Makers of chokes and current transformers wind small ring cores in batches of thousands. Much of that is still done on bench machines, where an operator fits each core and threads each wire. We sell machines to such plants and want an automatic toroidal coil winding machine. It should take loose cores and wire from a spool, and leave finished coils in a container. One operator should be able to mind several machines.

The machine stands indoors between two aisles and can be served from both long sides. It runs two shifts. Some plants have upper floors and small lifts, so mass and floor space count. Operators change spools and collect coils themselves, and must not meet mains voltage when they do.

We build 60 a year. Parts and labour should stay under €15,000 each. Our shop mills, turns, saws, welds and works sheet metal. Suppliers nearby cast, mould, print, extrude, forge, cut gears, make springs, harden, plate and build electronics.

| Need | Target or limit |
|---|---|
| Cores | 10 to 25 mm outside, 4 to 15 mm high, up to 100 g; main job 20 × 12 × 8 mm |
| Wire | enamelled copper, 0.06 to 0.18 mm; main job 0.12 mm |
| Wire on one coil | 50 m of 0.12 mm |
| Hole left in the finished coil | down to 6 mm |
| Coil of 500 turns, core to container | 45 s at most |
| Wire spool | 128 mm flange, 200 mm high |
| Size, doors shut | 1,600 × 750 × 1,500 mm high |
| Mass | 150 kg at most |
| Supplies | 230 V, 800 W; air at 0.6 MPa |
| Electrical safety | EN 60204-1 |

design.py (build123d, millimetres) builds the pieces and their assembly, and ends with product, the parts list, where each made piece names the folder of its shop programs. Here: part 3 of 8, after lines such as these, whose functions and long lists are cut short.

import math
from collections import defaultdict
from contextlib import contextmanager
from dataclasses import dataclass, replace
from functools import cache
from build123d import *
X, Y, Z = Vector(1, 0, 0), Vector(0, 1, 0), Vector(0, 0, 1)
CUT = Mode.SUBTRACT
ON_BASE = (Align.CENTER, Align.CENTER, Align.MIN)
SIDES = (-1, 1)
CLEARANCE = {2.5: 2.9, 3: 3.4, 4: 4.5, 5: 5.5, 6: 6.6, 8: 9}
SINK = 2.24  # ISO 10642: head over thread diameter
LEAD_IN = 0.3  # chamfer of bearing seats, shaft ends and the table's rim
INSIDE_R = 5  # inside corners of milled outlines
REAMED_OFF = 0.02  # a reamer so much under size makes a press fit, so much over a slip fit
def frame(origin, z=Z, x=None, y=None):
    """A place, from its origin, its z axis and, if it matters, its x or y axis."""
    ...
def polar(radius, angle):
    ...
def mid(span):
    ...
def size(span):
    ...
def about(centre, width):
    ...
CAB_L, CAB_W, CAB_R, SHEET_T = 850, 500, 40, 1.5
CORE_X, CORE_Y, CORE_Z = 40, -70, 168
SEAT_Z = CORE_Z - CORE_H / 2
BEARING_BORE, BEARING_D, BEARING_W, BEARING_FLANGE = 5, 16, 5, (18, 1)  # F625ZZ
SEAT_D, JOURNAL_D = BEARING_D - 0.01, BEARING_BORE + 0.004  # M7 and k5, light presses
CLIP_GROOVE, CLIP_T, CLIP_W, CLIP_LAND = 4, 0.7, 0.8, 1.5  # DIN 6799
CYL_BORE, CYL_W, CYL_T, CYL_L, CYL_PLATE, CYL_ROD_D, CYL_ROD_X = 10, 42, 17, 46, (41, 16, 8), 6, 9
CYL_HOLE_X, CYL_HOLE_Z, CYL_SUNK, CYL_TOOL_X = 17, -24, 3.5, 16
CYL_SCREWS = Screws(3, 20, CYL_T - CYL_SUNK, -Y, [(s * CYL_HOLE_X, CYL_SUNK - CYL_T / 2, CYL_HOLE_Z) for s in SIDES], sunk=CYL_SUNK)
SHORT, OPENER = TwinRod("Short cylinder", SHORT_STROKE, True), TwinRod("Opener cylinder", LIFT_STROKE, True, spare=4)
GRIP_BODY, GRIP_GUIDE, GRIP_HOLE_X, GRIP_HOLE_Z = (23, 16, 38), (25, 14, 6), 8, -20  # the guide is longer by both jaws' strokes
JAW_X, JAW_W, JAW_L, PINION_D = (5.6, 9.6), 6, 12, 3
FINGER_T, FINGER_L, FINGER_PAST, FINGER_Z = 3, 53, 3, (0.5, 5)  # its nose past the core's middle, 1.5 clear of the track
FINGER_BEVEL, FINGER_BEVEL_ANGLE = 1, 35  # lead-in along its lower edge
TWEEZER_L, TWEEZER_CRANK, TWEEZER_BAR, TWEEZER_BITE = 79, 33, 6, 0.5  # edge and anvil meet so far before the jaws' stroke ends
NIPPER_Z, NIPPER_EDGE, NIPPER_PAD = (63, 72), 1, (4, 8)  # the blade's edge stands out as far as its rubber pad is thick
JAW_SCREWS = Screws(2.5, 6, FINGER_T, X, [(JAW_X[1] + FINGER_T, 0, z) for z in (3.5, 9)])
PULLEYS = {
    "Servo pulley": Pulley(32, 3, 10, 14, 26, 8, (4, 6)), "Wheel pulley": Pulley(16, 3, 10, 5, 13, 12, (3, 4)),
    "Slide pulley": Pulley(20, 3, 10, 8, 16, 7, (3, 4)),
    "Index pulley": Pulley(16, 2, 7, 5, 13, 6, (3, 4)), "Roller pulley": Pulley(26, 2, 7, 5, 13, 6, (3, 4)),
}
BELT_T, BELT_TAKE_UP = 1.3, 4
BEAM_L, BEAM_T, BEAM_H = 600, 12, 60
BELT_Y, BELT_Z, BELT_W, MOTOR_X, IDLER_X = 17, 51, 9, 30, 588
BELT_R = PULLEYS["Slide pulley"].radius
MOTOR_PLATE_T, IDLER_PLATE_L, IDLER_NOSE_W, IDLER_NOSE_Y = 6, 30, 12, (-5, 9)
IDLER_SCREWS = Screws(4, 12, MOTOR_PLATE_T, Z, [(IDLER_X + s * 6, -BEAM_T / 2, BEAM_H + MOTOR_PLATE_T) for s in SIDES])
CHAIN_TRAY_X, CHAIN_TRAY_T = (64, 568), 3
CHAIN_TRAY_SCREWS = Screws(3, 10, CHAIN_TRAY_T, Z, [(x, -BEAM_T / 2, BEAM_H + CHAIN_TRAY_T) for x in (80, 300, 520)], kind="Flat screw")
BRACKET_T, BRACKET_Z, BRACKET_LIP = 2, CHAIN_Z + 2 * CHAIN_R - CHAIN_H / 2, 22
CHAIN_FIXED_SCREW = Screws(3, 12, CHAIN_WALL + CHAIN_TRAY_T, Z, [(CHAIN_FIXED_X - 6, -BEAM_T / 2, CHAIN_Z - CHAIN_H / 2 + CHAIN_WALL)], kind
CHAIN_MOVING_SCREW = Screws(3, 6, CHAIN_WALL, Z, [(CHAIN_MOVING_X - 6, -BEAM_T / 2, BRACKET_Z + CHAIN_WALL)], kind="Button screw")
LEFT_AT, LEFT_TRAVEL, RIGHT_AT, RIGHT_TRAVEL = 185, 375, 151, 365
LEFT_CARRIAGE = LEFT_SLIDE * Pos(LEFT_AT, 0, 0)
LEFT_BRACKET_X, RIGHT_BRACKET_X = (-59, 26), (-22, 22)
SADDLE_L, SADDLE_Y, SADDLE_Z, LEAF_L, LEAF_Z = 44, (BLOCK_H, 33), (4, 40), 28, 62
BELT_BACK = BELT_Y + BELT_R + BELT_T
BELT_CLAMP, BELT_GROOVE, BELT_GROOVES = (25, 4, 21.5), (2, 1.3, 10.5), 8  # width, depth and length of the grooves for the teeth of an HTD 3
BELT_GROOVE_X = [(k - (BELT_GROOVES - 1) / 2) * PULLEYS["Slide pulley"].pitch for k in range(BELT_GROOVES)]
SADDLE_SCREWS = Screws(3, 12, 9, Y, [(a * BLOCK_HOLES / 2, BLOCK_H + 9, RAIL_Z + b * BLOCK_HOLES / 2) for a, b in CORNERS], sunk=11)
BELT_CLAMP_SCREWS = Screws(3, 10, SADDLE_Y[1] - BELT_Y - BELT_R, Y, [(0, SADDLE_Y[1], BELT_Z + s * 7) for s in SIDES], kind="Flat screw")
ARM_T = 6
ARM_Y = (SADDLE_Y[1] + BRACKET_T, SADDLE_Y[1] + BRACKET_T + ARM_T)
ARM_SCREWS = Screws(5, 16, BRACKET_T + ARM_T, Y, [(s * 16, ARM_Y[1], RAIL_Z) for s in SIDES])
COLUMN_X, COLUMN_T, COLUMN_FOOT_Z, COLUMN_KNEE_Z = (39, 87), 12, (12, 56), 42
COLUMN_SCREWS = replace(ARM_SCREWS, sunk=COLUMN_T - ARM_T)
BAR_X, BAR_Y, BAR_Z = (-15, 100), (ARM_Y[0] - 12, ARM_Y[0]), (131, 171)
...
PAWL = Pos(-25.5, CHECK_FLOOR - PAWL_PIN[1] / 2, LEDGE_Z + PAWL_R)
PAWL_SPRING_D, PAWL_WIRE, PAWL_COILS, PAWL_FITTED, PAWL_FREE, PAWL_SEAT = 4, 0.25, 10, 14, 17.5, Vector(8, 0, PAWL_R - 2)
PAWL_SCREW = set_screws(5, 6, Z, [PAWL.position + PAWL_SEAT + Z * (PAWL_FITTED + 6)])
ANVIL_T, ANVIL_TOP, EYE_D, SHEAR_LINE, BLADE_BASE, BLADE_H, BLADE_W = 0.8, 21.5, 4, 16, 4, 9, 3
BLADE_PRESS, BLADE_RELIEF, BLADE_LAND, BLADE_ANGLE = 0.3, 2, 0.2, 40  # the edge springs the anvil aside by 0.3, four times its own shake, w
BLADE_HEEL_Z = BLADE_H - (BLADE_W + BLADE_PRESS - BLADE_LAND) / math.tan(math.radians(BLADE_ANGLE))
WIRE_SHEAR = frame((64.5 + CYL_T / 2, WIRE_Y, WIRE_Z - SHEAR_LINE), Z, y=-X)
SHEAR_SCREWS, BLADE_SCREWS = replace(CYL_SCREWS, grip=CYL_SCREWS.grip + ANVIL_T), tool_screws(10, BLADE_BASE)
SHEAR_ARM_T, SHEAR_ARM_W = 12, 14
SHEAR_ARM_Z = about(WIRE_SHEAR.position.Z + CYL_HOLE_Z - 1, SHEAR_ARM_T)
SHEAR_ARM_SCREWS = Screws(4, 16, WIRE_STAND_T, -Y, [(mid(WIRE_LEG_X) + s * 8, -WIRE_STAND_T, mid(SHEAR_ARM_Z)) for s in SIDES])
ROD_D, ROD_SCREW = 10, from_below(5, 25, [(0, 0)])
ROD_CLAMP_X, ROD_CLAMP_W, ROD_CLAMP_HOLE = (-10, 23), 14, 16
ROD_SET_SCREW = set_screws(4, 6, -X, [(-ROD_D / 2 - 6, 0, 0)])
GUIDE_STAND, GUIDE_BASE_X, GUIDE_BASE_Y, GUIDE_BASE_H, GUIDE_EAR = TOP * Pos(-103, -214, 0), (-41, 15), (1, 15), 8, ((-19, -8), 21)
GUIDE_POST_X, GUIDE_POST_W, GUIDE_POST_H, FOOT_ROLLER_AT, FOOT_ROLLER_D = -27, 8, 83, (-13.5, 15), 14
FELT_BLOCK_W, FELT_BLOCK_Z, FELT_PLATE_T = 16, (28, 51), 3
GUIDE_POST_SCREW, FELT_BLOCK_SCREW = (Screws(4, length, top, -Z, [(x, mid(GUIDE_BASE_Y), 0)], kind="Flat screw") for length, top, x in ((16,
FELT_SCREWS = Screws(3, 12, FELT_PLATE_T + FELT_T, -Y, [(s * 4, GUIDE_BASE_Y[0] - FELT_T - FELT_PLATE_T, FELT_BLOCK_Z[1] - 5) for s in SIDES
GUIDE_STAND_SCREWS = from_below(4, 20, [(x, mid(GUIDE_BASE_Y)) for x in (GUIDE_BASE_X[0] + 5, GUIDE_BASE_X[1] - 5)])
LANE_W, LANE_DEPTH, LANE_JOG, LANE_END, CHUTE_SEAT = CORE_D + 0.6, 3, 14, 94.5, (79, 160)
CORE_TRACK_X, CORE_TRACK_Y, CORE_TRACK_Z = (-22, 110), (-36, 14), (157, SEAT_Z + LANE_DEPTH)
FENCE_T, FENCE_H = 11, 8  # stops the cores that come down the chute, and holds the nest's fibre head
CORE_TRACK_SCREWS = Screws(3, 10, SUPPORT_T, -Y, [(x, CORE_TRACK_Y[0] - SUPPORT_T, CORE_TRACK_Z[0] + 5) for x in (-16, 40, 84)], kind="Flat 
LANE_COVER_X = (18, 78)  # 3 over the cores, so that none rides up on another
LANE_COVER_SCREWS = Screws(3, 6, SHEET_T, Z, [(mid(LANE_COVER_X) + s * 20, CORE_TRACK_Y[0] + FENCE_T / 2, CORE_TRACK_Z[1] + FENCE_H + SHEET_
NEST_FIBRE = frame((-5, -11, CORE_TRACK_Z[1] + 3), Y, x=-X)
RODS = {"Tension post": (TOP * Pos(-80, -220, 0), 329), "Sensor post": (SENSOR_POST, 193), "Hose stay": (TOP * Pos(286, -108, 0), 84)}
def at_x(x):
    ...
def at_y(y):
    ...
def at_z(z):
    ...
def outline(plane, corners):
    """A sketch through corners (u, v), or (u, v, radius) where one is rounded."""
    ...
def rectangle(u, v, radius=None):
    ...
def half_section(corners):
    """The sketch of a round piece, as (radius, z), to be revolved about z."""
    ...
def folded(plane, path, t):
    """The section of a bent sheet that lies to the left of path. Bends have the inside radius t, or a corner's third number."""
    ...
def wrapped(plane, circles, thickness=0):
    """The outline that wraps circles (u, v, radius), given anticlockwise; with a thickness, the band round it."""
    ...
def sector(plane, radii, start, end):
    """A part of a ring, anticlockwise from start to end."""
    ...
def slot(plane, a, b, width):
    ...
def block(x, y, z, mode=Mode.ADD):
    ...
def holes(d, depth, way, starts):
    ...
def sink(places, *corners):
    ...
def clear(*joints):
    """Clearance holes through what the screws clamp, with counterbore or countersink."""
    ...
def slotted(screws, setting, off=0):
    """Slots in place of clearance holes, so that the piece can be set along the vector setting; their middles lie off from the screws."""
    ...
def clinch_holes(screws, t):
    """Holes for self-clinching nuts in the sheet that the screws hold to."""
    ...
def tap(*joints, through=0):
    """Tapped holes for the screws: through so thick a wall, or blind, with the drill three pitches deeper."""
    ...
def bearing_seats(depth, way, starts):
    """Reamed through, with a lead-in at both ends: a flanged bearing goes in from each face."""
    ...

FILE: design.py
IDLER = frame((IDLER_X, BELT_Y, BEAM_H), Z, x=X)


@cache
def make_idler_plate():
    """Slides in its slots to tension the belt. Its nose tapers, so that the belt clamp stays clear of it as far as the buffer"""
    side = [(IDLER_PLATE_L / 2, -BELT_Y - BEAM_T), (IDLER_PLATE_L / 2, IDLER_NOSE_Y[0]), (IDLER_NOSE_W / 2, IDLER_NOSE_Y[1])]
    with BuildPart() as plate:
        extrude(outline(Plane.XY, [(s * x, y, 2) for s in SIDES for x, y in side[::s]]), MOTOR_PLATE_T, dir=Z)
        holes(5, MOTOR_PLATE_T, Z, [(0, 0, 0)])
        slotted(IDLER_SCREWS.at(Location(), IDLER), X * BELT_TAKE_UP)
    return plate.part


@cache
def make_chain_tray():
    with BuildPart() as tray:
        extrude(outline(at_z(BEAM_H), rectangle(CHAIN_TRAY_X, about(0, 2 * BEAM_T), 2)), CHAIN_TRAY_T, dir=Z)
        clear(CHAIN_TRAY_SCREWS, CHAIN_FIXED_SCREW)
    return tray.part


@cache
def make_saddle():
    """Sits on the rail's block; its leaf stands just outside the belt"""
    with BuildPart() as saddle:
        extrude(outline(at_y(SADDLE_Y[0]), rectangle(about(0, SADDLE_L), SADDLE_Z, 1)), size(SADDLE_Y), dir=Y)
        half, r = LEAF_L / 2, INSIDE_R
        leaf = [(-half - r - 1, SADDLE_Z[1] - 1), (half + r + 1, SADDLE_Z[1] - 1), (half + r + 1, SADDLE_Z[1]), (half, SADDLE_Z[1], r), (half, LEAF_Z, 2),
                (-half, LEAF_Z, 2), (-half, SADDLE_Z[1], r), (-half - r - 1, SADDLE_Z[1])]
        extrude(outline(at_y(BELT_BACK), leaf), SADDLE_Y[1] - BELT_BACK, dir=Y)
        clear(SADDLE_SCREWS, BELT_CLAMP_SCREWS)
        tap(ARM_SCREWS)
    return saddle.part


BELT_CLAMP_AT = Pos(0, BELT_Y + BELT_R, BELT_Z)


@cache
def make_belt_clamp():
    """Takes four teeth of each end of the belt in its grooves, and squeezes their backs against the saddle"""
    (length, t, height), (width, depth, span) = BELT_CLAMP, BELT_GROOVE
    with BuildPart() as clamp:
        extrude(outline(Plane.XZ, rectangle(about(0, length), about(0, height), 2)), t, dir=-Y)
        with BuildSketch(Plane.XZ):
            with Locations(*[(x, 0) for x in BELT_GROOVE_X]):
                SlotOverall(span, width, rotation=90)
        extrude(amount=depth, mode=CUT)
        tap(BELT_CLAMP_SCREWS.at(Location(), BELT_CLAMP_AT), through=t)
    return clamp.part


def chain_bracket(x, carriage_at):
    """Reaches over the chain's lower run and carries its moving end."""
    lip = -BEAM_T - 1 - BRACKET_T
    with BuildPart() as bracket:
        extrude(folded(at_x(x[0]), [(ARM_Y[0], 12), (ARM_Y[0], BRACKET_Z), (lip, BRACKET_Z), (lip, BRACKET_Z - BRACKET_LIP)], BRACKET_T), size(x), dir=X)
        clear(ARM_SCREWS)
        clinch_holes(CHAIN_MOVING_SCREW.at(Pos(-carriage_at, 0, 0)), BRACKET_T)
    return bracket.part


@cache
def make_left_chain_bracket():
    return chain_bracket(LEFT_BRACKET_X, LEFT_AT)


@cache
def make_right_chain_bracket():
    return chain_bracket(RIGHT_BRACKET_X, RIGHT_AT)


@cache
def make_unloader_column():
    half, (left, right), (low, high) = SADDLE_L / 2, COLUMN_X, COLUMN_FOOT_Z
    corners = [(-half, low, 3), (half + 2, low, 6), (half + 2 + COLUMN_KNEE_Z - low, COLUMN_KNEE_Z, 8), (right, COLUMN_KNEE_Z, 3), (right, BAR_Z[1], 2), (left, BAR_Z[1], 2), (left, high, 8), (-half, high, 3)]
    with BuildPart() as column:
        extrude(outline(at_y(ARM_Y[0]), corners), COLUMN_T, dir=Y)
        clear(COLUMN_SCREWS)
        tap(BAR_SCREWS, AIR_BLOCK_SCREWS, through=COLUMN_T)
    return column.part

@cache
def make_unloader_bar():
    with BuildPart() as bar:
        block(BAR_X, BAR_Y, BAR_Z)
        clear(BAR_SCREWS)
        tap(CORNER_SCREWS)
        tap(COUPLER_SCREWS.at(COUPLER), through=size(BAR_Y))
    return bar.part


@cache
def make_corner_block():
    with BuildPart() as corner:
        block(CORNER_X, CORNER_Y, BAR_Z)
        clear(CORNER_SCREWS)
        tap(CHEEK_SCREWS)
    return corner.part


@cache
def make_unloader_cheek():
    lift = LEFT_CARRIAGE.inverse() * UNLOADER * LIFT_CYLINDER
    (left, toe), (low, high), right, top = CORNER_X, CHEEK_Z, lift.position.X + CYL_W / 2 + 2, lift.position.Z + 40
    corners = [(left, BAR_Z[0], 2), (toe, BAR_Z[0], 3), (CHEEK_X, low, 3), (CHEEK_X, high, 6), (right, high + 14, 3), (right, top, 3), (toe, top, 6), (left, high, 6)]
    with BuildPart() as cheek:
        extrude(outline(at_y(ARM_Y[0]), corners), ARM_T, dir=Y)
        holes(4.5, ARM_T, Y, [(x, ARM_Y[0], z) for x, z in CHEEK_HOLES])
        clear(CHEEK_SCREWS)
        tap(CYL_SCREWS.at(lift), through=ARM_T)
    return cheek.part


@cache
def make_air_block():
    """Four straight passages, each tapped M5 for a throttle at one end and a push-in union at the other."""
    with BuildPart() as body:
        block(AIR_BLOCK_X, AIR_BLOCK_Y, AIR_BLOCK_Z)
        holes(AIR_PORT_M, size(AIR_BLOCK_X), X, [place.position for place in UNIONS])
        clear(AIR_BLOCK_SCREWS)
    return body.part


@cache
def make_draw_off_arm():
    half, x = SADDLE_L / 2, DRAW_GRIPPER.position.X + GRIP_HOLE_Z
    corners = [(-half, 12, 3), (half, 12, 3), (half, BRACKET_Z + 6, 8), (x + 14, LANE_Z - 10, 3), (x + 14, LANE_Z + 8, 3), (x - 14, LANE_Z + 8, 3),
               (half - 16, BRACKET_Z, 8), (-half, BRACKET_Z, 3)]
    with BuildPart() as arm:
        extrude(outline(at_y(ARM_Y[0]), corners), ARM_T, dir=Y)
        clear(ARM_SCREWS, DRAW_SCREWS.at(DRAW_GRIPPER))
    return arm.part


@cache
def make_tweezer():
    """The rear, longer jaw: the ring lays the wire against it, and it is the blade's anvil"""
    inner, outer, face, bar = JAW_X[1], JAW_X[1] + FINGER_T, TWEEZER_CRANK - TWEEZER_BITE, (JAW_L + 2.5, JAW_L + 2.5 + TWEEZER_BAR)
    corners = [(inner, 0.5), (outer, 0.5), (outer, bar[0], 1.8), (face + FINGER_T, bar[0], 2), (face + FINGER_T, TWEEZER_L, 1), (face, TWEEZER_L, 1), (face, bar[1], 2), (inner, bar[1], 2)]
    with BuildPart() as tweezer:
        extrude(outline(at_y(-JAW_W / 2), corners), JAW_W, dir=Y)
        clear(JAW_SCREWS)
    return tweezer.part


NIPPER_X = NIPPER_EDGE - TWEEZER_CRANK - TWEEZER_BITE  # the face behind the blade's edge


def nipper_blank():
    """Cranked across the other jaw; the edge is a lip along its upper side."""
    inner, outer, back, low = JAW_X[1], JAW_X[1] + FINGER_T, NIPPER_X + FINGER_T, JAW_L + 4 + TWEEZER_BAR
    (heel, tip), edge = NIPPER_Z, NIPPER_X - NIPPER_EDGE
    corners = [(inner, 0.5), (outer, 0.5), (outer, low + TWEEZER_BAR, 2), (back, low + TWEEZER_BAR, 2), (back, tip, 1), (NIPPER_X, tip), (NIPPER_X, low, 2), (inner, low, 2)]
    with BuildPart() as blank:
        extrude(outline(at_y(-JAW_W / 2), corners), JAW_W, dir=Y)
        extrude(outline(at_y(-JAW_W / 2), [(NIPPER_X, heel - 5), (NIPPER_X, tip), (edge, tip), (edge, heel)]), NIPPER_EDGE, dir=Y)
        clear(JAW_SCREWS)
    return blank.part


@cache
def make_tweezer_blade():
    """The front jaw: its bevelled edge nips the finish lead off with 5 N, while the pad under it holds the rest of the wire with 2 N"""
    top, edge = -JAW_W / 2, NIPPER_X - NIPPER_EDGE
    with BuildPart() as blade:
        add(nipper_blank())
        extrude(outline(at_z(NIPPER_Z[0] - 5), [(NIPPER_X, top), (edge, top + NIPPER_EDGE), (edge, top)]), size(NIPPER_Z) + 5, dir=Z, mode=CUT)
    return blade.part


@cache
def make_tweezer_pad():
    with BuildPart() as pad:
        extrude(outline(at_x(NIPPER_X), rectangle((JAW_W / 2 - NIPPER_PAD[0], JAW_W / 2), about(mid(NIPPER_Z), NIPPER_PAD[1]))), NIPPER_EDGE, dir=-X)
    return pad.part


# ================================================================ loader and lifts
def finger_blank():
    root, nose = 3.5, [z - GRIPPER_Z for z in FINGER_Z]
    corners = [(root, 0.5), (root, 24, 5), (nose[1], FINGER_L - 10, 5), (nose[1], FINGER_L), (nose[0], FINGER_L), (nose[0], 20, 5), (-root, 14, 5), (-root, 0.5)]
    with BuildPart() as blank:
        extrude(outline(at_x(JAW_X[1]), corners), FINGER_T, dir=X)
        clear(JAW_SCREWS)
    return blank.part


@cache
def make_core_finger():
    """Drops from the jaw to the core's upper half. Both faces have the lead-in, so that it fits either jaw; a change part"""
    low, high = FINGER_Z[0] - GRIPPER_Z, FINGER_BEVEL / math.tan(math.radians(FINGER_BEVEL_ANGLE))
    with BuildPart() as finger:
        add(finger_blank())
        for face, inward in ((JAW_X[1], FINGER_BEVEL), (JAW_X[1] + FINGER_T, -FINGER_BEVEL)):
            extrude(outline(Plane.XY, [(face, low + high), (face, low), (face + inward, low)]), FINGER_L, dir=Z, mode=CUT)
    return finger.part


@cache
def make_gripper_adapter():
    with BuildPart() as adapter:
        extrude(outline(at_z(ADAPTER_Z), rectangle(about(0, CYL_W), (LIFT_BACK - 33, LIFT_BACK - 1), 3)), ADAPTER_T, dir=Z)
        clear(ADAPTER_SCREWS.at(LIFT_CYLINDER), LIFT_GRIPPER_SCREWS.at(LIFT_GRIPPER))
    return adapter.part


@cache
def make_traverse_post():
    with BuildPart() as post:
        block(about(0, END_PLATE[0]), about(0, TRAVERSE_POST_W), (0, TRAVERSE_Z))
        tap(END_PLATE_SCREWS, TRAVERSE_POST_SCREWS)
    return post.part


@cache
def make_loader_upright():
    with BuildPart() as upright:
        block(about(0, UPRIGHT_W), UPRIGHT_Y, UPRIGHT_Z)
        clear(UPRIGHT_SCREWS)
        tap(LOADER_ARM_SCREWS, through=size(UPRIGHT_Y))
    return upright.part


@cache
def make_loader_arm():
    """A block on the upright, with a wing for the lift."""
    lift = TRAVERSE.inverse() * LOADER * LIFT_CYLINDER
    left, right, face, wing = -UPRIGHT_W / 2, lift.position.X + CYL_W / 2 + 2, LOADER_ARM_Y, LOADER_ARM_Y + LOADER_ARM_T
    corners = [(left, face, 1), (right, face, 1), (right, wing, 1), (LOADER_ARM_BOSS, wing, 8), (-left, UPRIGHT_Y[0]), (left, UPRIGHT_Y[0])]
    with BuildPart() as arm:
        extrude(outline(at_z(UPRIGHT_Z[1]), corners), LOADER_ARM_H, dir=-Z)
        clear(LOADER_ARM_SCREWS)
        tap(CYL_SCREWS.at(lift), through=LOADER_ARM_T)
    return arm.part


# ================================================================ winding head
@cache
def make_head_plate():
    """Carries the wheels, the servo, two cylinders and the bridge; all wheel seats are made in one set-up."""
    r, (window_y, window_z), servo_top = INSIDE_R, OPENER_WINDOW, SERVO_AT[1] + SERVO_SIDE / 2 + 6
    corners = [(HEAD_LEG[0], -CORE_Z), (HEAD_LEG[1], -CORE_Z), (HEAD_LEG[1], window_z[0], 2), (window_y, window_z[0], r),
               (window_y, window_z[1], r), (HEAD_TOWER[1], window_z[1], 2), (HEAD_TOWER[1], HEAD_TOP, 3), (HEAD_TOWER[0], HEAD_TOP, 3), (HEAD_TOWER[0], BRIDGE_Z[0], r),
               (BRIDGE_Y[0], BRIDGE_Z[0]), (BRIDGE_Y[0], HEAD_BROW_Z, 1), (HEAD_BACK, HEAD_BROW_Z, r), (HEAD_BACK, servo_top, 3), (HEAD_LEG[0], servo_top, r)]
    with BuildPart() as plate:
        extrude(outline(at_x(HEAD_X[0]), corners), size(HEAD_X), dir=X)
        bearing_seats(size(HEAD_X), X, [(HEAD_X[0], *WHEEL_AT[name]) for name in ("rear", "idle", "lower")])
        holes(PIVOT_M, size(HEAD_X), X, [(HEAD_X[0], *PIVOT_AT)])
        holes(PIVOT_D, PIVOT_SUNK, X, [(HEAD_X[0], *PIVOT_AT)])
        holes(4, size(HEAD_X), X, [(HEAD_X[0], place.position.Y, place.position.Z) for place in FIBRE_HEADS])
        clear(LOOP_SCREWS, BRACE_SCREW)
        tap(CYL_SCREWS.at(OPENER_CYLINDER), CYL_SCREWS.at(CLAMP_CYLINDER), LEAF_SCREWS, BRIDGE_SCREWS, HEAD_SCREWS.at(HEAD_FOOT, HEAD))
        tap(ECCENTRIC_SCREW.at(ECCENTRIC), ECCENTRIC_SCREW.at(GAP_STOP), GUARD_SCREWS, JOG_SCREWS, SIDE_BLOCK_SCREWS)
        tap(SERVO_PLATE_SCREWS, through=size(HEAD_X))
        slip = (DOWEL_D + REAMED_OFF) / 2
        sink([Pos(x, y, -CORE_Z) for x, y in HEAD_DOWELS], (0, 0), (slip, 0), (slip, 8), (0, 9.2))
    return plate.part


@cache
def make_servo_plate():
    """Slides in its slots to tension the belt; 60 mm servo face."""
    front = SERVO_PLATE_SCREWS.seats[0][1] + 12
    with BuildPart() as plate:
        extrude(outline(at_x(HEAD_X[1]), rectangle((SERVO_BACK, front), about(SERVO_AT[1], SERVO_SIDE + 4), 6)), SERVO_PLATE_T, dir=X)
        holes(SERVO_PILOT + 0.1, SERVO_PLATE_T, X, [SERVO.position])
        tap(SERVO_SCREWS.at(SERVO), through=SERVO_PLATE_T)
        tap(FENDER_SCREWS)
        slotted(SERVO_PLATE_SCREWS, Y * BELT_TAKE_UP)
    return plate.part


@cache
def make_belt_guard():
    with BuildPart() as guard:
        extrude(wrapped(at_x(GUARD_X[0]), [(y, z, r + GUARD_ROOM + GUARD_WALL) for y, z, r in HEAD_PULLEYS]), size(GUARD_X) + GUARD_LID, dir=X)
        extrude(wrapped(at_x(GUARD_X[0]), [(y, z, r + GUARD_ROOM) for y, z, r in HEAD_PULLEYS]), size(GUARD_X), dir=X, mode=CUT)
        clear(GUARD_SCREWS)
    return guard.part


@cache
def make_belt_fender():
    """Covers the gap between servo plate and guard, and keeps tubes and fibres out of the belt."""
    with BuildPart() as fender:
        extrude(outline(at_y(SERVO_BACK), rectangle(FENDER_X, FENDER_Z, 3)), FENDER_T, dir=-Y)
        clear(FENDER_SCREWS)
    return fender.part


@cache
def make_head_brace():
    """Its last step, behind the hose post, passes under the pad's spring."""
    (foot, riser), low, high, end, drop = BRACE_STEP_X, BRACE_LOW, BRACE_HIGH, BRACE_END, COMB_X[1] + 2
    corners = [(BRACE_X, low[0], 2), (riser + 2, low[0], 3), (riser + 2, high[0], 3.5), (drop, high[0], 3.5), (drop + 8, end[0], 3), (HEAD_X[0], end[0]), (HEAD_X[0], end[1]), (drop + 7, end[1], 3.5),
               (drop + 2, high[1], 2), (riser - 3, high[1], 2), (riser - 3, high[0] + 2, 3.5), (foot, low[1], 6), (BRACE_X, low[1], 2)]
    with BuildPart() as brace:
        extrude(outline(at_y(BRACE_Y[0]), corners), size(BRACE_Y), dir=Y)
        slotted(replace(BRACE_STAND_SCREWS, grip=size(BRACE_Y)).at(WIRE_UNIT, HEAD), X * 2)
        tap(BRACE_SCREW)
        tap(COMB_SCREWS, through=size(BRACE_Y))
    return brace.part


@cache
def make_tie_comb():
    with BuildPart() as comb:
        extrude(outline(at_y(BRACE_Y[1]), rectangle(COMB_X, COMB_Z, 2)), COMB_T, dir=Y)
        holes(COMB_HOLE_D, COMB_T, Y, [(mid(COMB_X) + (k - (COMB_HOLES - 1) / 2) * COMB_PITCH, BRACE_Y[1], mid((COMB_Z[0], BRACE_HIGH[0]))) for k in range(COMB_HOLES)])
        clear(COMB_SCREWS)
    return comb.part


@cache
def make_side_block():
    with BuildPart() as side:
        block(SIDE_BLOCK_X, SIDE_BLOCK_Y, SIDE_BLOCK_Z)
        clear(SIDE_BLOCK_SCREWS)
        tap(SIDE_ARM_SCREWS)
    return side.part


@cache
def make_side_arm():
    """The tubes of clamp and loader are tied in its hole and its fork."""
    (left, right), (low, high), (step, under), (deep, wide) = SIDE_ARM_X, SIDE_ARM_Z, SIDE_ARM_STEP, SIDE_ARM_FORK
    fork = about(mid((under, high)), wide)
    corners = [(left, low, 2), (step, low, 2), (step, under, 2), (right, under, 1), (right, fork[0], 1), (right - deep, fork[0], 3), (right - deep, fork[1], 3), (right, fork[1], 1), (right, high, 1), (left, high, 2)]
    with BuildPart() as arm:
        extrude(outline(at_y(SIDE_BLOCK_Y[1]), corners), ARM_T, dir=Y)
        holes(5.5, ARM_T, Y, [(SIDE_ARM_HOLE[0], SIDE_BLOCK_Y[1], SIDE_ARM_HOLE[1])])
        clear(SIDE_ARM_SCREWS)
    return arm.part


def journal(start, end, clip=None):
    """The half section of a 5 mm bearing seat from start to a chamfered end, with a clip's groove at clip."""
    r, way = JOURNAL_D / 2, math.copysign(1, end - start)
    groove = [(r, clip), (CLIP_GROOVE / 2, clip), (CLIP_GROOVE / 2, clip + way * CLIP_W), (r, clip + way * CLIP_W)] if clip else []
    return [(r, start), *groove, (r, end - way * LEAD_IN), (r - LEAD_IN, end), (0, end)]


def wheel_shaft(seats, end=None):
    """Hub, inner flange and journal in one, along z from the ring's plane; without an end, a clip holds it behind its bearings."""
    (end_face, face), back = WHEEL_X, WHEEL_X[1] + INNER_FLANGE_T
    shoulder, clip = seats[0] - BEARING_FLANGE[1], seats[1] + BEARING_FLANGE[1]
    section = [(0, end_face), (WHEEL_HUB / 2 - LEAD_IN, end_face), (WHEEL_HUB / 2, end_face + LEAD_IN), (WHEEL_HUB / 2, face), (WHEEL_FLANGE_D / 2, face), (WHEEL_FLANGE_D / 2, back),
               (SHOULDER_D / 2, back), (SHOULDER_D / 2, shoulder), *(journal(shoulder, end) if end else journal(shoulder, clip + CLIP_W + CLIP_LAND, clip))]
    with BuildPart() as shaft:
        revolve(half_section(section))
        tap(WHEEL_SCREW)
    return shaft.part


@cache
def make_drive_wheel_shaft():
    return wheel_shaft(HEAD_X, HEAD_BELT_X + PULLEYS["Wheel pulley"].width / 2 + 1)


@cache
def make_idle_wheel_shaft():
    return wheel_shaft(HEAD_X)


@cache
def make_opener_wheel_shaft():
    return wheel_shaft(LEVER_X)


def sleeve(outside, bore, z):
    with BuildPart() as ring:
        revolve(half_section(rectangle((bore / 2, outside / 2), z)))
    return ring.part


@cache
def make_wheel_tyre():
    return sleeve(WHEEL_D, WHEEL_HUB, WHEEL_X)


@cache
def make_wheel_flange():
    """Its rim runs in the ring's rebate, 0.25 behind the ring's face: the wire meets only the cone, and rides over the crown and the sunk screw."""
    rim, back, bore, mouth = OUTER_FLANGE_D / 2, WHEEL_X[0], CLEARANCE[WHEEL_SCREW.d] / 2, SINK * WHEEL_SCREW.d / 2 + HEAD_SUNK
    with BuildPart() as flange:
        revolve(half_section([(mouth, LOOP_X), (FLANGE_CROWN_D / 2, LOOP_X), (rim, back - FLANGE_LAND), (rim, back), (bore, back), (bore, LOOP_X + mouth - bore)]))
    return flange.part


RING = frame((0, 0, 0), X, x=Y)  # ring, slider and wheels are drawn about z; the ring turns forward to store wire, and backward to wind
RECESS = Rot(0, 0, RECESS_AT)
JOINT = Pos(mid(RING_R), 0, 0) * Rot(0, JOINT_TILT, 0)


def joint_vee():
    """The cut that parts the ring, as (y, z) from the vee's point."""
    reach = RING_W / 2 + RING_SLIT
    back, (point, fork) = reach / math.tan(math.radians(JOINT_VEE)), about(0, RING_KERF)
    return [(point, 0), (point + back, -reach), (fork + back, -reach), (fork, 0), (fork + back, reach), (point + back, reach)]


@cache
def make_storage_ring():
    """Stores the wire in its outer groove; the slider runs in its face. At the joint one end is a point and the other a fork, whose edges
    lap it the way that wire and slider pass. Drawn as cut: it is then tempered to a curl of RING_SET, and springs shut with the vee holding its faces flush."""
    (inner, outer), half, (lip, floor), (low, high), under = RING_R, RING_W / 2, TRACK_X, TRACK_R, TRACK_UNDERCUT
    roots = [(*corner, TRACK_ROOT_R) for corner in ((low - under, lip), (low - under, floor), (high + under, floor), (high + under, lip))]
    track = [(low, -half), (low, lip), *roots, (high, lip), (high, -half)]
    store = [(outer, STORE_X[0]), *[(outer - STORE_DEPTH, x, STORE_ROOT_R) for x in STORE_X], (outer, STORE_X[1])]
    rebate = [(inner, REBATE_X), (inner + REBATE_H, REBATE_X, TRACK_ROOT_R), (inner + REBATE_H, -half)]
    rim, (finger, end) = at_z(STORE_X[1]), [RECESS_AT + angle for angle in RECESS_ARC]
    with BuildPart() as ring:
        revolve(half_section([*rebate, *track, (outer, -half), *store, (outer, half), (inner, half)]))
        extrude(sector(rim, (RECESS_R, RECESS_R + RECESS_SLOT), RECESS_AT + SLOT_END, finger), half, dir=Z, mode=CUT)
        extrude(sector(rim, (RECESS_R, outer + 1), finger, end), half, dir=Z, mode=CUT)
        extrude(outline(Plane(JOINT * Plane.YZ.location), joint_vee()), RING_H, both=True, mode=CUT)
    return ring.part


def bent_wire(d, start, heading, toward, runs):
    """Sweeps a wire along its runs, as the bender makes them: ("feed", length), ("bend", angle, radius) or ("turn", angle) about the wire."""
    point, section = Vector(start), Plane(start, z_dir=heading)
    with BuildLine() as path:
        for kind, amount, *radius in runs:
            if kind == "turn":
                toward = toward.rotate(Axis((0, 0, 0), heading), amount)
            elif kind == "feed":
                point = Line(point, point + heading * amount) @ 1
            else:
                ahead, back = polar(radius[0], 90 - amount)
                point, hinge = TangentArc(point, point + heading * ahead + toward * (radius[0] - back), tangent=heading) @ 1, Axis((0, 0, 0), heading.cross(toward))
                heading, toward = heading.rotate(hinge, amount), toward.rotate(hinge, amount)
    with BuildPart() as wire:
        with BuildSketch(section):
            Circle(d / 2)
        sweep(path=path.wire())
    return wire.part


def slider_runs():
    """From the tail to the horn: the bow's middle lies on the track's outer wall, and a ski at each end on the inner one."""
    crown, foot = TRACK_R[1] + TRACK_UNDERCUT - SLIDER_D / 2, TRACK_R[0] - TRACK_UNDERCUT + SLIDER_D / 2
    off, reach = crown - SLIDER_R, SLIDER_R + SKI_R
    half = math.degrees(math.acos(((foot + SKI_R) ** 2 - off**2 - reach**2) / (2 * off * reach)))
    outward, heading = Vector(polar(1, half - SKI_ARC)), Vector(polar(1, half - SKI_ARC - 90))
    start = Vector(off, 0, mid(TRACK_X)) + polar(reach, half) - outward * SKI_R - heading * SKI_TIP
    ski = ("bend", SKI_ARC, SKI_R)
    return start, heading, outward, [("feed", SKI_TIP), ski, ("turn", 180), ("bend", 2 * half, SLIDER_R), ("turn", 180), ski, ("turn", -90), ("bend", HORN_ANGLE, HORN_R), ("feed", HORN_L)]


@cache
def make_wire_slider():
    """A bow of spring wire that presses with 3 N, its middle under the outer lip and its skis under the inner one. It slips when the wire pulls its horn with 0.9 N."""
    return bent_wire(SLIDER_D, *slider_runs())


def anchor_runs():
    """From the tail to the tip: the bow's crown lies under the rim's finger, tail and nose on the floor of the notch."""
    crown, foot = RECESS_R + RECESS_SLOT - ANCHOR_D / 2, RECESS_R + ANCHOR_D / 2
    off, reach = crown - ANCHOR_R, ANCHOR_R + ANCHOR_SKI_R
    half = math.degrees(math.acos(((foot + ANCHOR_SKI_R) ** 2 - off**2 - reach**2) / (2 * off * reach)))
    outward = (Vector(off, 0) + polar(reach, -half)).normalized()
    heading, ski = Z.cross(outward), half - outward.get_angle(X)
    start = outward * foot - heading * ANCHOR_TAIL + Z * mid((STORE_X[1], RING_W / 2))
    runs = [("feed", ANCHOR_TAIL), ("bend", ski, ANCHOR_SKI_R), ("turn", 180), ("bend", 2 * half, ANCHOR_R), ("turn", 180), ("bend", ski + ANCHOR_LIFT, ANCHOR_SKI_R), ("feed", ANCHOR_TIP)]
    return start, heading, outward, runs


@cache
def make_wire_clip():
    """A bow, sprung into the ring's notch: the rim's finger holds its crown down with 5.5 N, so that tail and nose each press on the floor with half of that. The tail is soft-soldered
    to the floor, only against creeping out: that seam carries no moment. Its mouth stands 1.85 open, 1.1 over the folded wire; pinched under the nose and led round the rim, the wire holds 1.8 N."""
    return bent_wire(ANCHOR_D, *anchor_runs())


@cache
def make_opener_lever():
    with BuildPart() as lever:
        extrude(wrapped(at_x(LEVER_X[0]), LEVER_BOSSES), size(LEVER_X), dir=X)
        bearing_seats(size(LEVER_X), X, [(LEVER_X[0], *WHEEL_AT["opener"])])
        holes(BUSH_D - REAMED_OFF, size(LEVER_X), X, [(LEVER_X[0], *PIVOT_AT)])
        holes(DOWEL_D - REAMED_OFF, size(LEVER_X), X, [(LEVER_X[0], *LEVER_PIN_AT)])
    return lever.part


@cache
def make_lever_eccentric():
    with BuildPart() as eccentric:
        Cylinder(ECCENTRIC_D / 2, ECCENTRIC_L, align=ON_BASE)
        clear(ECCENTRIC_SCREW)
    return eccentric.part


def bent_tool(t, radius, out, width, length, screws):
    """A strip that lies on a cylinder's end plate, with a leg whose outer face is out from the middle; slots take up the bend's tolerance."""
    edge = CYL_PLATE[1] / 2
    extrude(folded(at_x(-width / 2), [(-out, length), (-out, 0, radius), (edge, 0)], t), width, dir=X)
    extrude(outline(Plane.XY, rectangle(about(0, CYL_PLATE[0]), (t + radius - out, edge), 1.5)), t, dir=Z)
    slotted(screws, Y * TOOL_SETTING)


@cache
def make_opener_fork():
    """Hardened, as is the pin that slides in its slot."""
    pin = TOOL_Z - (OPENER.stroke - OPENER.spare - OPENER_STROKE) - LEVER_PIN_AT[1]
    with BuildPart() as fork:
        bent_tool(FORK_T, FORK_R, FORK_Y, FORK_W, pin + 5.5, FORK_SCREWS)
        extrude(slot(at_y(-FORK_Y), (-1.5, pin), (1.5, pin), DOWEL_D + 0.25), FORK_T, dir=Y, mode=CUT)
    return fork.part

@cache
def make_wire_punch():
    """One folds the wire's end over the ring's recess, ahead of the clip, the other pushes the wire down into the way of the slider's horn; the vee centres it."""
    out = PUNCH_Y + PUNCH_T / 2
    with BuildPart() as punch:
        bent_tool(PUNCH_T, 1.5 * PUNCH_T, out, PUNCH_W, PUNCH_L, PUNCH_SCREWS)
        extrude(outline(at_y(-out), [(-2, PUNCH_L), (0, PUNCH_L - 0.6), (2, PUNCH_L)]), PUNCH_T, dir=Y, mode=CUT)
    return punch.part


def loop_outline(x):
    """Round toward the core, where the shrinking loop leaves it."""
    return outline(at_x(x), [(LOOP_Y[0], -LOOP_H / 2, 5), (LOOP_Y[1], -LOOP_H / 2, 14), (LOOP_Y[1], LOOP_H / 2, 14), (LOOP_Y[0], LOOP_H / 2, 5)])


@cache
def make_loop_plate():
    """The bevel leads the wire in under the felt. It is tapped from behind, so that its polished face is unbroken."""
    low, long = -LOOP_H / 2, LOOP_BEVEL / math.tan(math.radians(LOOP_BEVEL_ANGLE))
    with BuildPart() as plate:
        extrude(loop_outline(LOOP_X), LOOP_T, dir=X)
        extrude(outline(at_y(LOOP_Y[0]), [(LOOP_X, low + long), (LOOP_X + LOOP_BEVEL, low), (LOOP_X, low)]), size(LOOP_Y), dir=Y, mode=CUT)
        tap(LOOP_SCREWS)
    return plate.part


@cache
def make_pad_plate():
    with BuildPart() as plate:
        extrude(loop_outline(LEAF_X), PAD_PLATE_T, dir=X)
    return plate.part


@cache
def make_loop_felt():
    with BuildPart() as felt:
        extrude(loop_outline(LEAF_X + PAD_PLATE_T), FELT_T, dir=X)
    return felt.part


@cache
def make_pad_spring():
    root, radius = LEAF_X - LEAF_SET, 4 * LEAF_T
    path = [(root, LEAF_SCREWS.seats[0][1] - 6), (root, LEAF_BENDS[0], radius), (LEAF_X, LEAF_BENDS[1], radius), (LEAF_X, mid(LOOP_Y) + 6)]
    with BuildPart() as leaf:
        extrude(folded(at_z(-LEAF_W / 2), path, LEAF_T), LEAF_W, dir=Z)
        extrude(outline(at_x(LEAF_X), rectangle(about(COUNT_AT[0], LEAF_WINDOW[0]), about(0, LEAF_WINDOW[1]), 3)), LEAF_T, dir=-X, mode=CUT)
        clear(LEAF_SCREWS)
    return leaf.part


@cache
def make_bridge():
    with BuildPart() as bridge:
        block(BRIDGE_X, BRIDGE_Y, BRIDGE_Z)
        clear(BRIDGE_SCREWS, CROSS_SCREWS)
    return bridge.part


@cache
def make_push_arm():
    seat, low, step, tip = CROSS_Z[1], PUSH_TOOL_Z - CYL_HOLE_Z - 9, BRIDGE_Y[1] + 6, CYL_W / 2 + 1
    corners = [(BRIDGE_Y[0] + 1, seat), (step, seat, INSIDE_R), (step, low, 2), (tip, low, 2), (tip, seat + PUSH_ARM_H, 2), (BRIDGE_Y[0] + 1, seat + PUSH_ARM_H)]
    with BuildPart() as arm:
        extrude(outline(at_x(PUSH_ARM_X[0]), corners), PUSH_ARM_T, dir=X)
        clear(PUSH_ARM_SCREWS)
        tap(CYL_SCREWS.at(PUSH_CYLINDER), through=PUSH_ARM_T)
    return arm.part


# ================================================================ core rollers
@cache
def make_roller_deck():
    with BuildPart() as deck:
        extrude(outline(at_z(DECK_Z[0]), rectangle(about(0, DECK_W), DECK_Y, 3)), size(DECK_Z), dir=Z)
        bearing_seats(size(DECK_Z), Z, [(*ROLLER_AT[name], DECK_Z[0]) for name in ("left", "right")])
        clear(DECK_SCREWS)
        tap(INDEX_PLATE_SCREWS, ROLLER_SLIDE_SCREWS)
    return deck.part


@cache
def make_index_plate():
    """Slides in its slots to tension the belt, which runs between its two spacers; NEMA 17 face."""
    with BuildPart() as plate:
        extrude(outline(at_z(INDEX_MOTOR.position.Z), rectangle(about(0, DECK_W + 2), about(INDEX_Y, NEMA17_SIDE + 4), 3)), INDEX_PLATE_T, dir=Z)
        holes(NEMA17_PILOT + 0.3, INDEX_PLATE_T, Z, [INDEX_MOTOR.position])
        clear(INDEX_SCREWS.at(INDEX_MOTOR))
        slotted(INDEX_PLATE_SCREWS, Y * 2 * BELT_TAKE_UP)
    return plate.part


@cache
def make_roller_slide():
    """Carries the third roller's cylinder, and so sets where its stroke ends."""
    with BuildPart() as plate:
        extrude(outline(at_z(DECK_Z[1]), rectangle(about(0, DECK_W + 6), ROLLER_SLIDE_Y, 3)), ROLLER_SLIDE_T, dir=Z)
        slotted(ROLLER_SLIDE_SCREWS, Y * size(ROLLER_SLIDE_TRAVEL), -mid(ROLLER_SLIDE_TRAVEL))
        tap(CYL_SCREWS.at(ROLLER_CYLINDER), through=ROLLER_SLIDE_T)
    return plate.part


@cache
def make_roller_stand():
    with BuildPart() as stand:
        block(about(0, STAND_W), STAND_Y, (0, DECK_Z[0]))
        tap(DECK_SCREWS, STAND_SCREWS)
    return stand.part


@cache
def make_roller_arm():
    """Carries the third roller on its cylinder's end plate."""
    half, ear, nose = CYL_PLATE[0] / 2, ROLLER_ARM_Y[1] - ROLLER_ARM_EAR, BEARING_D / 2 + 3
    corners = [(half, ROLLER_ARM_Y[1]), (-half, ROLLER_ARM_Y[1]), (-half, ear), (-nose, ear, 2.4), (-nose, ROLLER_ARM_Y[0], 10), (nose, ROLLER_ARM_Y[0], 10), (nose, ear, 2.4), (half, ear)]
    with BuildPart() as arm:
        extrude(outline(at_z(ROLLER_ARM_Z[0]), corners), size(ROLLER_ARM_Z), dir=Z)
        bearing_seats(size(ROLLER_ARM_Z), Z, [(*ROLLER_AT["idle"], ROLLER_ARM_Z[0])])
        clear(ROLLER_ARM_SCREWS.at(ROLLER_CYLINDER * Pos(0, 0, ROLLER_OPEN)))
    return arm.part


def roller_shaft(seats, end=None):
    """Along z, with its origin under the hub; without an end, a clip holds it under its bearings."""
    shoulder, clip = seats[1] + BEARING_FLANGE[1] - HUB_Z, seats[0] - BEARING_FLANGE[1] - HUB_Z
    lower = journal(shoulder, end - HUB_Z) if end else journal(shoulder, clip - CLIP_W - CLIP_LAND, clip)
    with BuildPart() as shaft:
        revolve(half_section([*lower[::-1], (ROLLER_SHANK / 2, shoulder), (ROLLER_SHANK / 2, 0), *journal(0, SEAT_Z + ROLLER_H - HUB_Z)]))
    return shaft.part


@cache
def make_roller_shaft():
    return roller_shaft(DECK_Z, INDEX_BELT_Z - PULLEYS["Roller pulley"].width / 2 - 1)


@cache
def make_idle_roller_shaft():
    return roller_shaft(ROLLER_ARM_Z)


@cache
def make_roller_hub():
    """The core lies on the three flanges, whose chamfers lift it if it hangs low. The taut wire comes up under the left one: the cone leads it out, and over the rounded rim."""
    bore, boss, seat, rim = (BEARING_BORE + HUB_PLAY) / 2, ROLLER_BOSS[1], SEAT_Z - HUB_Z, ROLLER_FLANGE[0] / 2
    section = [(bore, 0), (ROLLER_BOSS[0] / 2, 0), (ROLLER_BOSS[0] / 2, boss - ROLLER_CONE_H), (rim, boss, ROLLER_RIM_R), (rim, seat - ROLLER_LEAD_IN, ROLLER_RIM_R),
               (rim - ROLLER_LEAD_IN, seat), (ROLLER_SPIGOT / 2, seat), (ROLLER_SPIGOT / 2, seat + ROLLER_H - LEAD_IN), (ROLLER_SPIGOT / 2 - LEAD_IN, seat + ROLLER_H), (bore, seat + ROLLER_H)]
    with BuildPart() as hub:
        revolve(half_section(section))
        tap(HUB_SET_SCREW, through=5)
    return hub.part


@cache
def make_roller_sleeve():
    return sleeve(ROLLER_D, ROLLER_SPIGOT, (SEAT_Z - HUB_Z, SEAT_Z - HUB_Z + ROLLER_H))


# ================================================================ wire unit and shear
@cache
def make_wire_stand():
    """Leg and plate, with an ear for the mast and the last pulley."""
    r, (low, high), ear = INSIDE_R, WIRE_PLATE_Z, about(mid(MAST_X), MAST_FOOT_W)
    corners = [(WIRE_LEG_X[0], 0), (WIRE_LEG_X[1], 0), (WIRE_LEG_X[1], high, 1), (ear[1], high, r), (ear[1], MAST_FOOT_Z[1], 1), (MAST_X[1], MAST_FOOT_Z[1], r), (MAST_X[1], EAR_TOP, 2), (MAST_X[0], EAR_TOP, 2),
               (MAST_X[0], MAST_FOOT_Z[1], r), (ear[0], MAST_FOOT_Z[1], 1), (ear[0], high, r), (WIRE_PLATE_X, high, 1), (WIRE_PLATE_X, low, 1), (WIRE_LEG_X[0], low, r)]
    with BuildPart() as stand:
        extrude(outline(Plane.XZ, corners), WIRE_STAND_T, dir=-Y)
        tap(TUBE_CYL_SCREWS.at(TUBE_CYLINDER), MAST_SCREWS, BRACE_STAND_SCREWS, through=WIRE_STAND_T)
        holes(4, WIRE_STAND_T, -Y, [(mid(MAST_X), 0, MAST_GUIDE_Z)])
        clear(SHEAR_ARM_SCREWS)
        tap(WIRE_STAND_SCREWS)
    return stand.part


@cache
def make_wire_mast():
    """Set for height in the two slots of its foot."""
    (left, right), (low, high) = about(mid(MAST_X), MAST_FOOT_W), MAST_FOOT_Z
    corners = [(left, low, 2), (right, low, 2), (right, high, 2), (MAST_X[1], high, INSIDE_R), (MAST_X[1], MAST_Z, 2), (MAST_X[0], MAST_Z, 2), (MAST_X[0], high, INSIDE_R), (left, high, 2)]
    with BuildPart() as mast:
        extrude(outline(at_y(-WIRE_STAND_T), corners), WIRE_STAND_T, dir=-Y)
        slotted(replace(MAST_SCREWS, d=4), Z * MAST_SETTING)
        holes(4, WIRE_STAND_T, -Y, [(mid(MAST_X), -WIRE_STAND_T, MAST_EYELET_Z)])
        clear(GUIDE_ARM_SCREW)
    return mast.part


@cache
def make_guide_arm():
    pivot, knee, tip = (Vector(*point) for point in GUIDE_ARM)
    first, second = (knee - pivot).normalized(), (tip - knee).normalized()
    half = GUIDE_ARM_W / 2
    with BuildPart() as arm:
        extrude(folded(Plane.XZ, [tuple(pivot - (first + Z.cross(first)) * half)[:2], (*tuple(knee - Z.cross(first + second) * half / (1 + first.dot(second)))[:2], 10),
                                  tuple(tip + (second - Z.cross(second)) * half)[:2]], GUIDE_ARM_W), WIRE_STAND_T, dir=-Y)
        tap(GUIDE_ARM_SCREW, through=WIRE_STAND_T)
        holes(4, WIRE_STAND_T, -Y, [(tip.X, 0, tip.Y)])
    return arm.part


@cache
def make_tube_holder():
    with BuildPart() as holder:
        extrude(outline(Plane.XY, rectangle(about(0, CYL_PLATE[0] + 3), (TUBE.position.Y - 13, CYL_PLATE[1] / 2), 3)), TUBE_HOLDER_T, dir=Z)
        holes(4, TUBE_HOLDER_T, Z, [TUBE.position])
        slotted(TUBE_HOLDER_SCREWS, X * TUBE_SETTING)
        clear(CHECK_SCREWS.at(Location(), TUBE_CYLINDER))
    return holder.part


@cache
def make_clamp_body():
    """A back plate with a raised C: the polished ledge, the wall with the wire's thimble, and the roof with the spring's screw."""
    (left, right), (low, high), wall, r = CHECK_X, CHECK_Z, CHECK_X[0] + CHECK_WALL, CHECK_R
    relief = LEDGE_Z - 2 * r
    raised = [(left, low, 2), (LEDGE_X[1], low), (LEDGE_X[1], LEDGE_Z, 1), (LEDGE_X[0], LEDGE_Z, 1), (LEDGE_X[0], relief, r), (wall, relief, r), (wall, CHECK_ROOF, r), (right, CHECK_ROOF), (right, high), (left, high, 2)]
    with BuildPart() as body:
        extrude(outline(at_y(CHECK_FLOOR), [(left, low, 2), (right, low), (right, high), (left, high, 2)]), CHECK_BACK_T, dir=Y)
        extrude(outline(at_y(CHECK_FLOOR), raised), CHECK_DEPTH, dir=-Y)
        holes(3, CHECK_BACK_T, Y, [(PAWL.position.X, CHECK_FLOOR, PAWL.position.Z)])
        holes(4, CHECK_WALL, X, [(left, WIRE_Y, WIRE_Z)])
        holes(PAWL_SCREW.d, high - CHECK_ROOF, -Z, [(PAWL_SCREW.seats[0].X, PAWL.position.Y, high)])
        tap(CHECK_SCREWS)
    return body.part


@cache
def make_clamp_pawl():
    """A disc off centre on its pivot, of acetal, which spares the enamel; the spring stands in its tail."""
    (length, height), seat = PAWL_TAIL, PAWL_SPRING_D / 2 + 0.15
    under = Vector(PAWL_THROW + math.sqrt((PAWL_R + CHECK_R) ** 2 - (PAWL_R - height - CHECK_R) ** 2), PAWL_R - height - CHECK_R)
    neck = Vector(PAWL_THROW, 0) + (under - Vector(PAWL_THROW, 0)) * (PAWL_R / (PAWL_R + CHECK_R))
    with BuildPart() as pawl:
        with BuildSketch(at_y(-PAWL_T / 2)):
            with BuildLine():
                ThreePointArc((PAWL_THROW, PAWL_R), (PAWL_THROW - PAWL_R, 0), neck)
                RadiusArc(neck, (under.X, PAWL_R - height), CHECK_R)
                Polyline((under.X, PAWL_R - height), (length, PAWL_R - height), (length, PAWL_R), (PAWL_THROW, PAWL_R))
            make_face()
        extrude(amount=PAWL_T, dir=Y)
        holes(PAWL_PIN[0] + 0.1, PAWL_T, Y, [(0, -PAWL_T / 2, 0)])
        sink([Pos(PAWL_SEAT)], (0, -0.6 * seat), (seat, 0), (seat, PAWL_R - PAWL_SEAT.Z), (0, PAWL_R - PAWL_SEAT.Z))
    return pawl.part


@cache
def make_pawl_spring():
    return sleeve(PAWL_SPRING_D, PAWL_SPRING_D - 2 * PAWL_WIRE, (0, PAWL_FITTED))


@cache
def make_shear_arm():
    face, tip = WIRE_SHEAR.position.X - CYL_T / 2 - ANVIL_T, WIRE_Y + CYL_W / 2 + 1
    corners = [(WIRE_LEG_X[0], 0), (face, 0), (face, tip), (face - SHEAR_ARM_W, tip, 2), (face - SHEAR_ARM_W, SHEAR_ARM_W, 8), (WIRE_LEG_X[0], SHEAR_ARM_W, 2)]
    with BuildPart() as arm:
        extrude(outline(at_z(SHEAR_ARM_Z[0]), corners), SHEAR_ARM_T, dir=Z)
        tap(SHEAR_ARM_SCREWS, SHEAR_SCREWS.at(WIRE_SHEAR))
    return arm.part


@cache
def make_shear_anvil():
    """A hard leaf behind the cylinder. The tube reaches through its reamed eye, whose rim cuts; the blade's edge never leaves its face."""
    with BuildPart() as anvil:
        extrude(outline(at_y(CYL_T / 2), rectangle(about(0, CYL_W + 2), (CYL_HOLE_Z - 7, ANVIL_TOP), 3)), ANVIL_T, dir=Y)
        holes(EYE_D, ANVIL_T, Y, [(0, CYL_T / 2, SHEAR_LINE)])
        clear(SHEAR_SCREWS)
    return anvil.part


@cache
def make_shear_blade():
    """Its face is relieved, so that the anvil bears on the bevelled edge alone."""
    edge, heel = CYL_T / 2 + BLADE_PRESS, CYL_T / 2 - BLADE_W
    foot = edge - BLADE_H * math.tan(math.radians(BLADE_RELIEF))
    section = [(-CYL_PLATE[1] / 2 + 2, 0), (foot, 0), (edge, BLADE_H), (edge - BLADE_LAND, BLADE_H), (heel, BLADE_HEEL_Z), (heel, BLADE_BASE), (-CYL_PLATE[1] / 2 + 2, BLADE_BASE)]
    with BuildPart() as blade:
        extrude(outline(at_x(-CYL_PLATE[0] / 2), section), CYL_PLATE[0], dir=X)
        clear(BLADE_SCREWS)
    return blade.part


def standing_rod(name):
    with BuildPart() as rod:
        Cylinder(ROD_D / 2, RODS[name][1], align=ON_BASE)
        tap(ROD_SCREW)
    return rod.part


@cache
def make_tension_post():
    return standing_rod("Tension post")


@cache
def make_sensor_post():
    return standing_rod("Sensor post")


@cache
def make_hose_stay():
    return standing_rod("Hose stay")


@cache
def make_rod_clamp():
    side = about(0, ROD_CLAMP_W)
    with BuildPart() as clamp:
        extrude(outline(at_z(side[0]), rectangle(ROD_CLAMP_X, side, 1)), ROD_CLAMP_W, dir=Z)
        holes(ROD_D + 0.1, ROD_CLAMP_W, Z, [(0, 0, side[0])])
        holes(4, ROD_CLAMP_W, Y, [(ROD_CLAMP_HOLE, side[0], 0)])
        tap(ROD_SET_SCREW, through=8)
    return clamp.part


@cache
def make_guide_base():
    (left, right), (ear, top), high = GUIDE_BASE_X, GUIDE_EAR, GUIDE_BASE_H
    corners = [(left, 0), (right, 0), (right, high, 1), (ear[1], high, 3.5), (ear[1], top, 2), (ear[0], top, 2), (ear[0], high, 3.5), (left, high, 1)]
    with BuildPart() as base:
        extrude(outline(at_y(GUIDE_BASE_Y[0]), corners), size(GUIDE_BASE_Y), dir=Y)
        holes(4, size(GUIDE_BASE_Y), Y, [(FOOT_ROLLER_AT[0], GUIDE_BASE_Y[0], FOOT_ROLLER_AT[1])])
        clear(GUIDE_POST_SCREW, replace(FELT_BLOCK_SCREW, grip=GUIDE_POST_SCREW.grip))
        tap(GUIDE_STAND_SCREWS, through=high)
    return base.part


@cache
def make_guide_upright():
    with BuildPart() as upright:
        block(about(GUIDE_POST_X, GUIDE_POST_W), about(mid(GUIDE_BASE_Y), GUIDE_POST_W), (GUIDE_BASE_H, GUIDE_POST_H))
        tap(GUIDE_POST_SCREW)
    return upright.part


@cache
def make_wiper_block():
    with BuildPart() as wiper:
        block(about(0, FELT_BLOCK_W), GUIDE_BASE_Y, FELT_BLOCK_Z)
        tap(FELT_BLOCK_SCREW)
        tap(FELT_SCREWS, through=size(GUIDE_BASE_Y))
    return wiper.part


def wiper_layer(y, t):
    with BuildPart() as layer:
        extrude(outline(at_y(y), rectangle(about(0, FELT_BLOCK_W), FELT_BLOCK_Z, 1)), t, dir=-Y)
        clear(FELT_SCREWS)
    return layer.part


@cache
def make_wiper_felt():
    """The wire runs up between the two screws, under the felt, which wipes and oils it."""
    return wiper_layer(GUIDE_BASE_Y[0], FELT_T)


@cache
def make_wiper_plate():
    return wiper_layer(GUIDE_BASE_Y[0] - FELT_T, FELT_PLATE_T)


# ================================================================ feeders
@cache
def make_core_track():
    """The lane takes the cores level from the chute, and jogs before the nest, so that the fingers pass the next core; a change part."""
    path, (rear, front) = [(0, 0), (LANE_JOG, -LANE_JOG), (LANE_END, -LANE_JOG), (LANE_END, CORE_TRACK_Y[1])], CORE_TRACK_Y
    seat = rectangle((CHUTE_SEAT[0], CORE_TRACK_X[1] + 5), (LANE_W / 2 - LANE_JOG, front + 5), 2.5)
    with BuildPart() as track:
        extrude(outline(at_z(CORE_TRACK_Z[0]), rectangle(CORE_TRACK_X, CORE_TRACK_Y, 2)), size(CORE_TRACK_Z), dir=Z)
        extrude(outline(at_z(CORE_TRACK_Z[1]), rectangle(CORE_TRACK_X, (rear, rear + FENCE_T), 2)), FENCE_H, dir=Z)
        for a, b in zip(path, path[1:]):
            extrude(slot(at_z(SEAT_Z), a, b, LANE_W), LANE_DEPTH, dir=Z, mode=CUT)
        extrude(outline(at_z(CHUTE_SEAT[1]), seat), size(CORE_TRACK_Z), dir=Z, mode=CUT)
        tap(CORE_TRACK_SCREWS, LANE_COVER_SCREWS)
        holes(4, FENCE_T, Y, [(NEST_FIBRE.position.X, rear, NEST_FIBRE.position.Z)])
    return track.part


@cache
def make_lane_cover():
    with BuildPart() as cover:
        extrude(outline(at_z(CORE_TRACK_Z[1] + FENCE_H), rectangle(LANE_COVER_X, (CORE_TRACK_Y[0], LANE_W / 4 - LANE_JOG), 2)), SHEET_T, dir=Z)
        clear(LANE_COVER_SCREWS)
    return cover.part
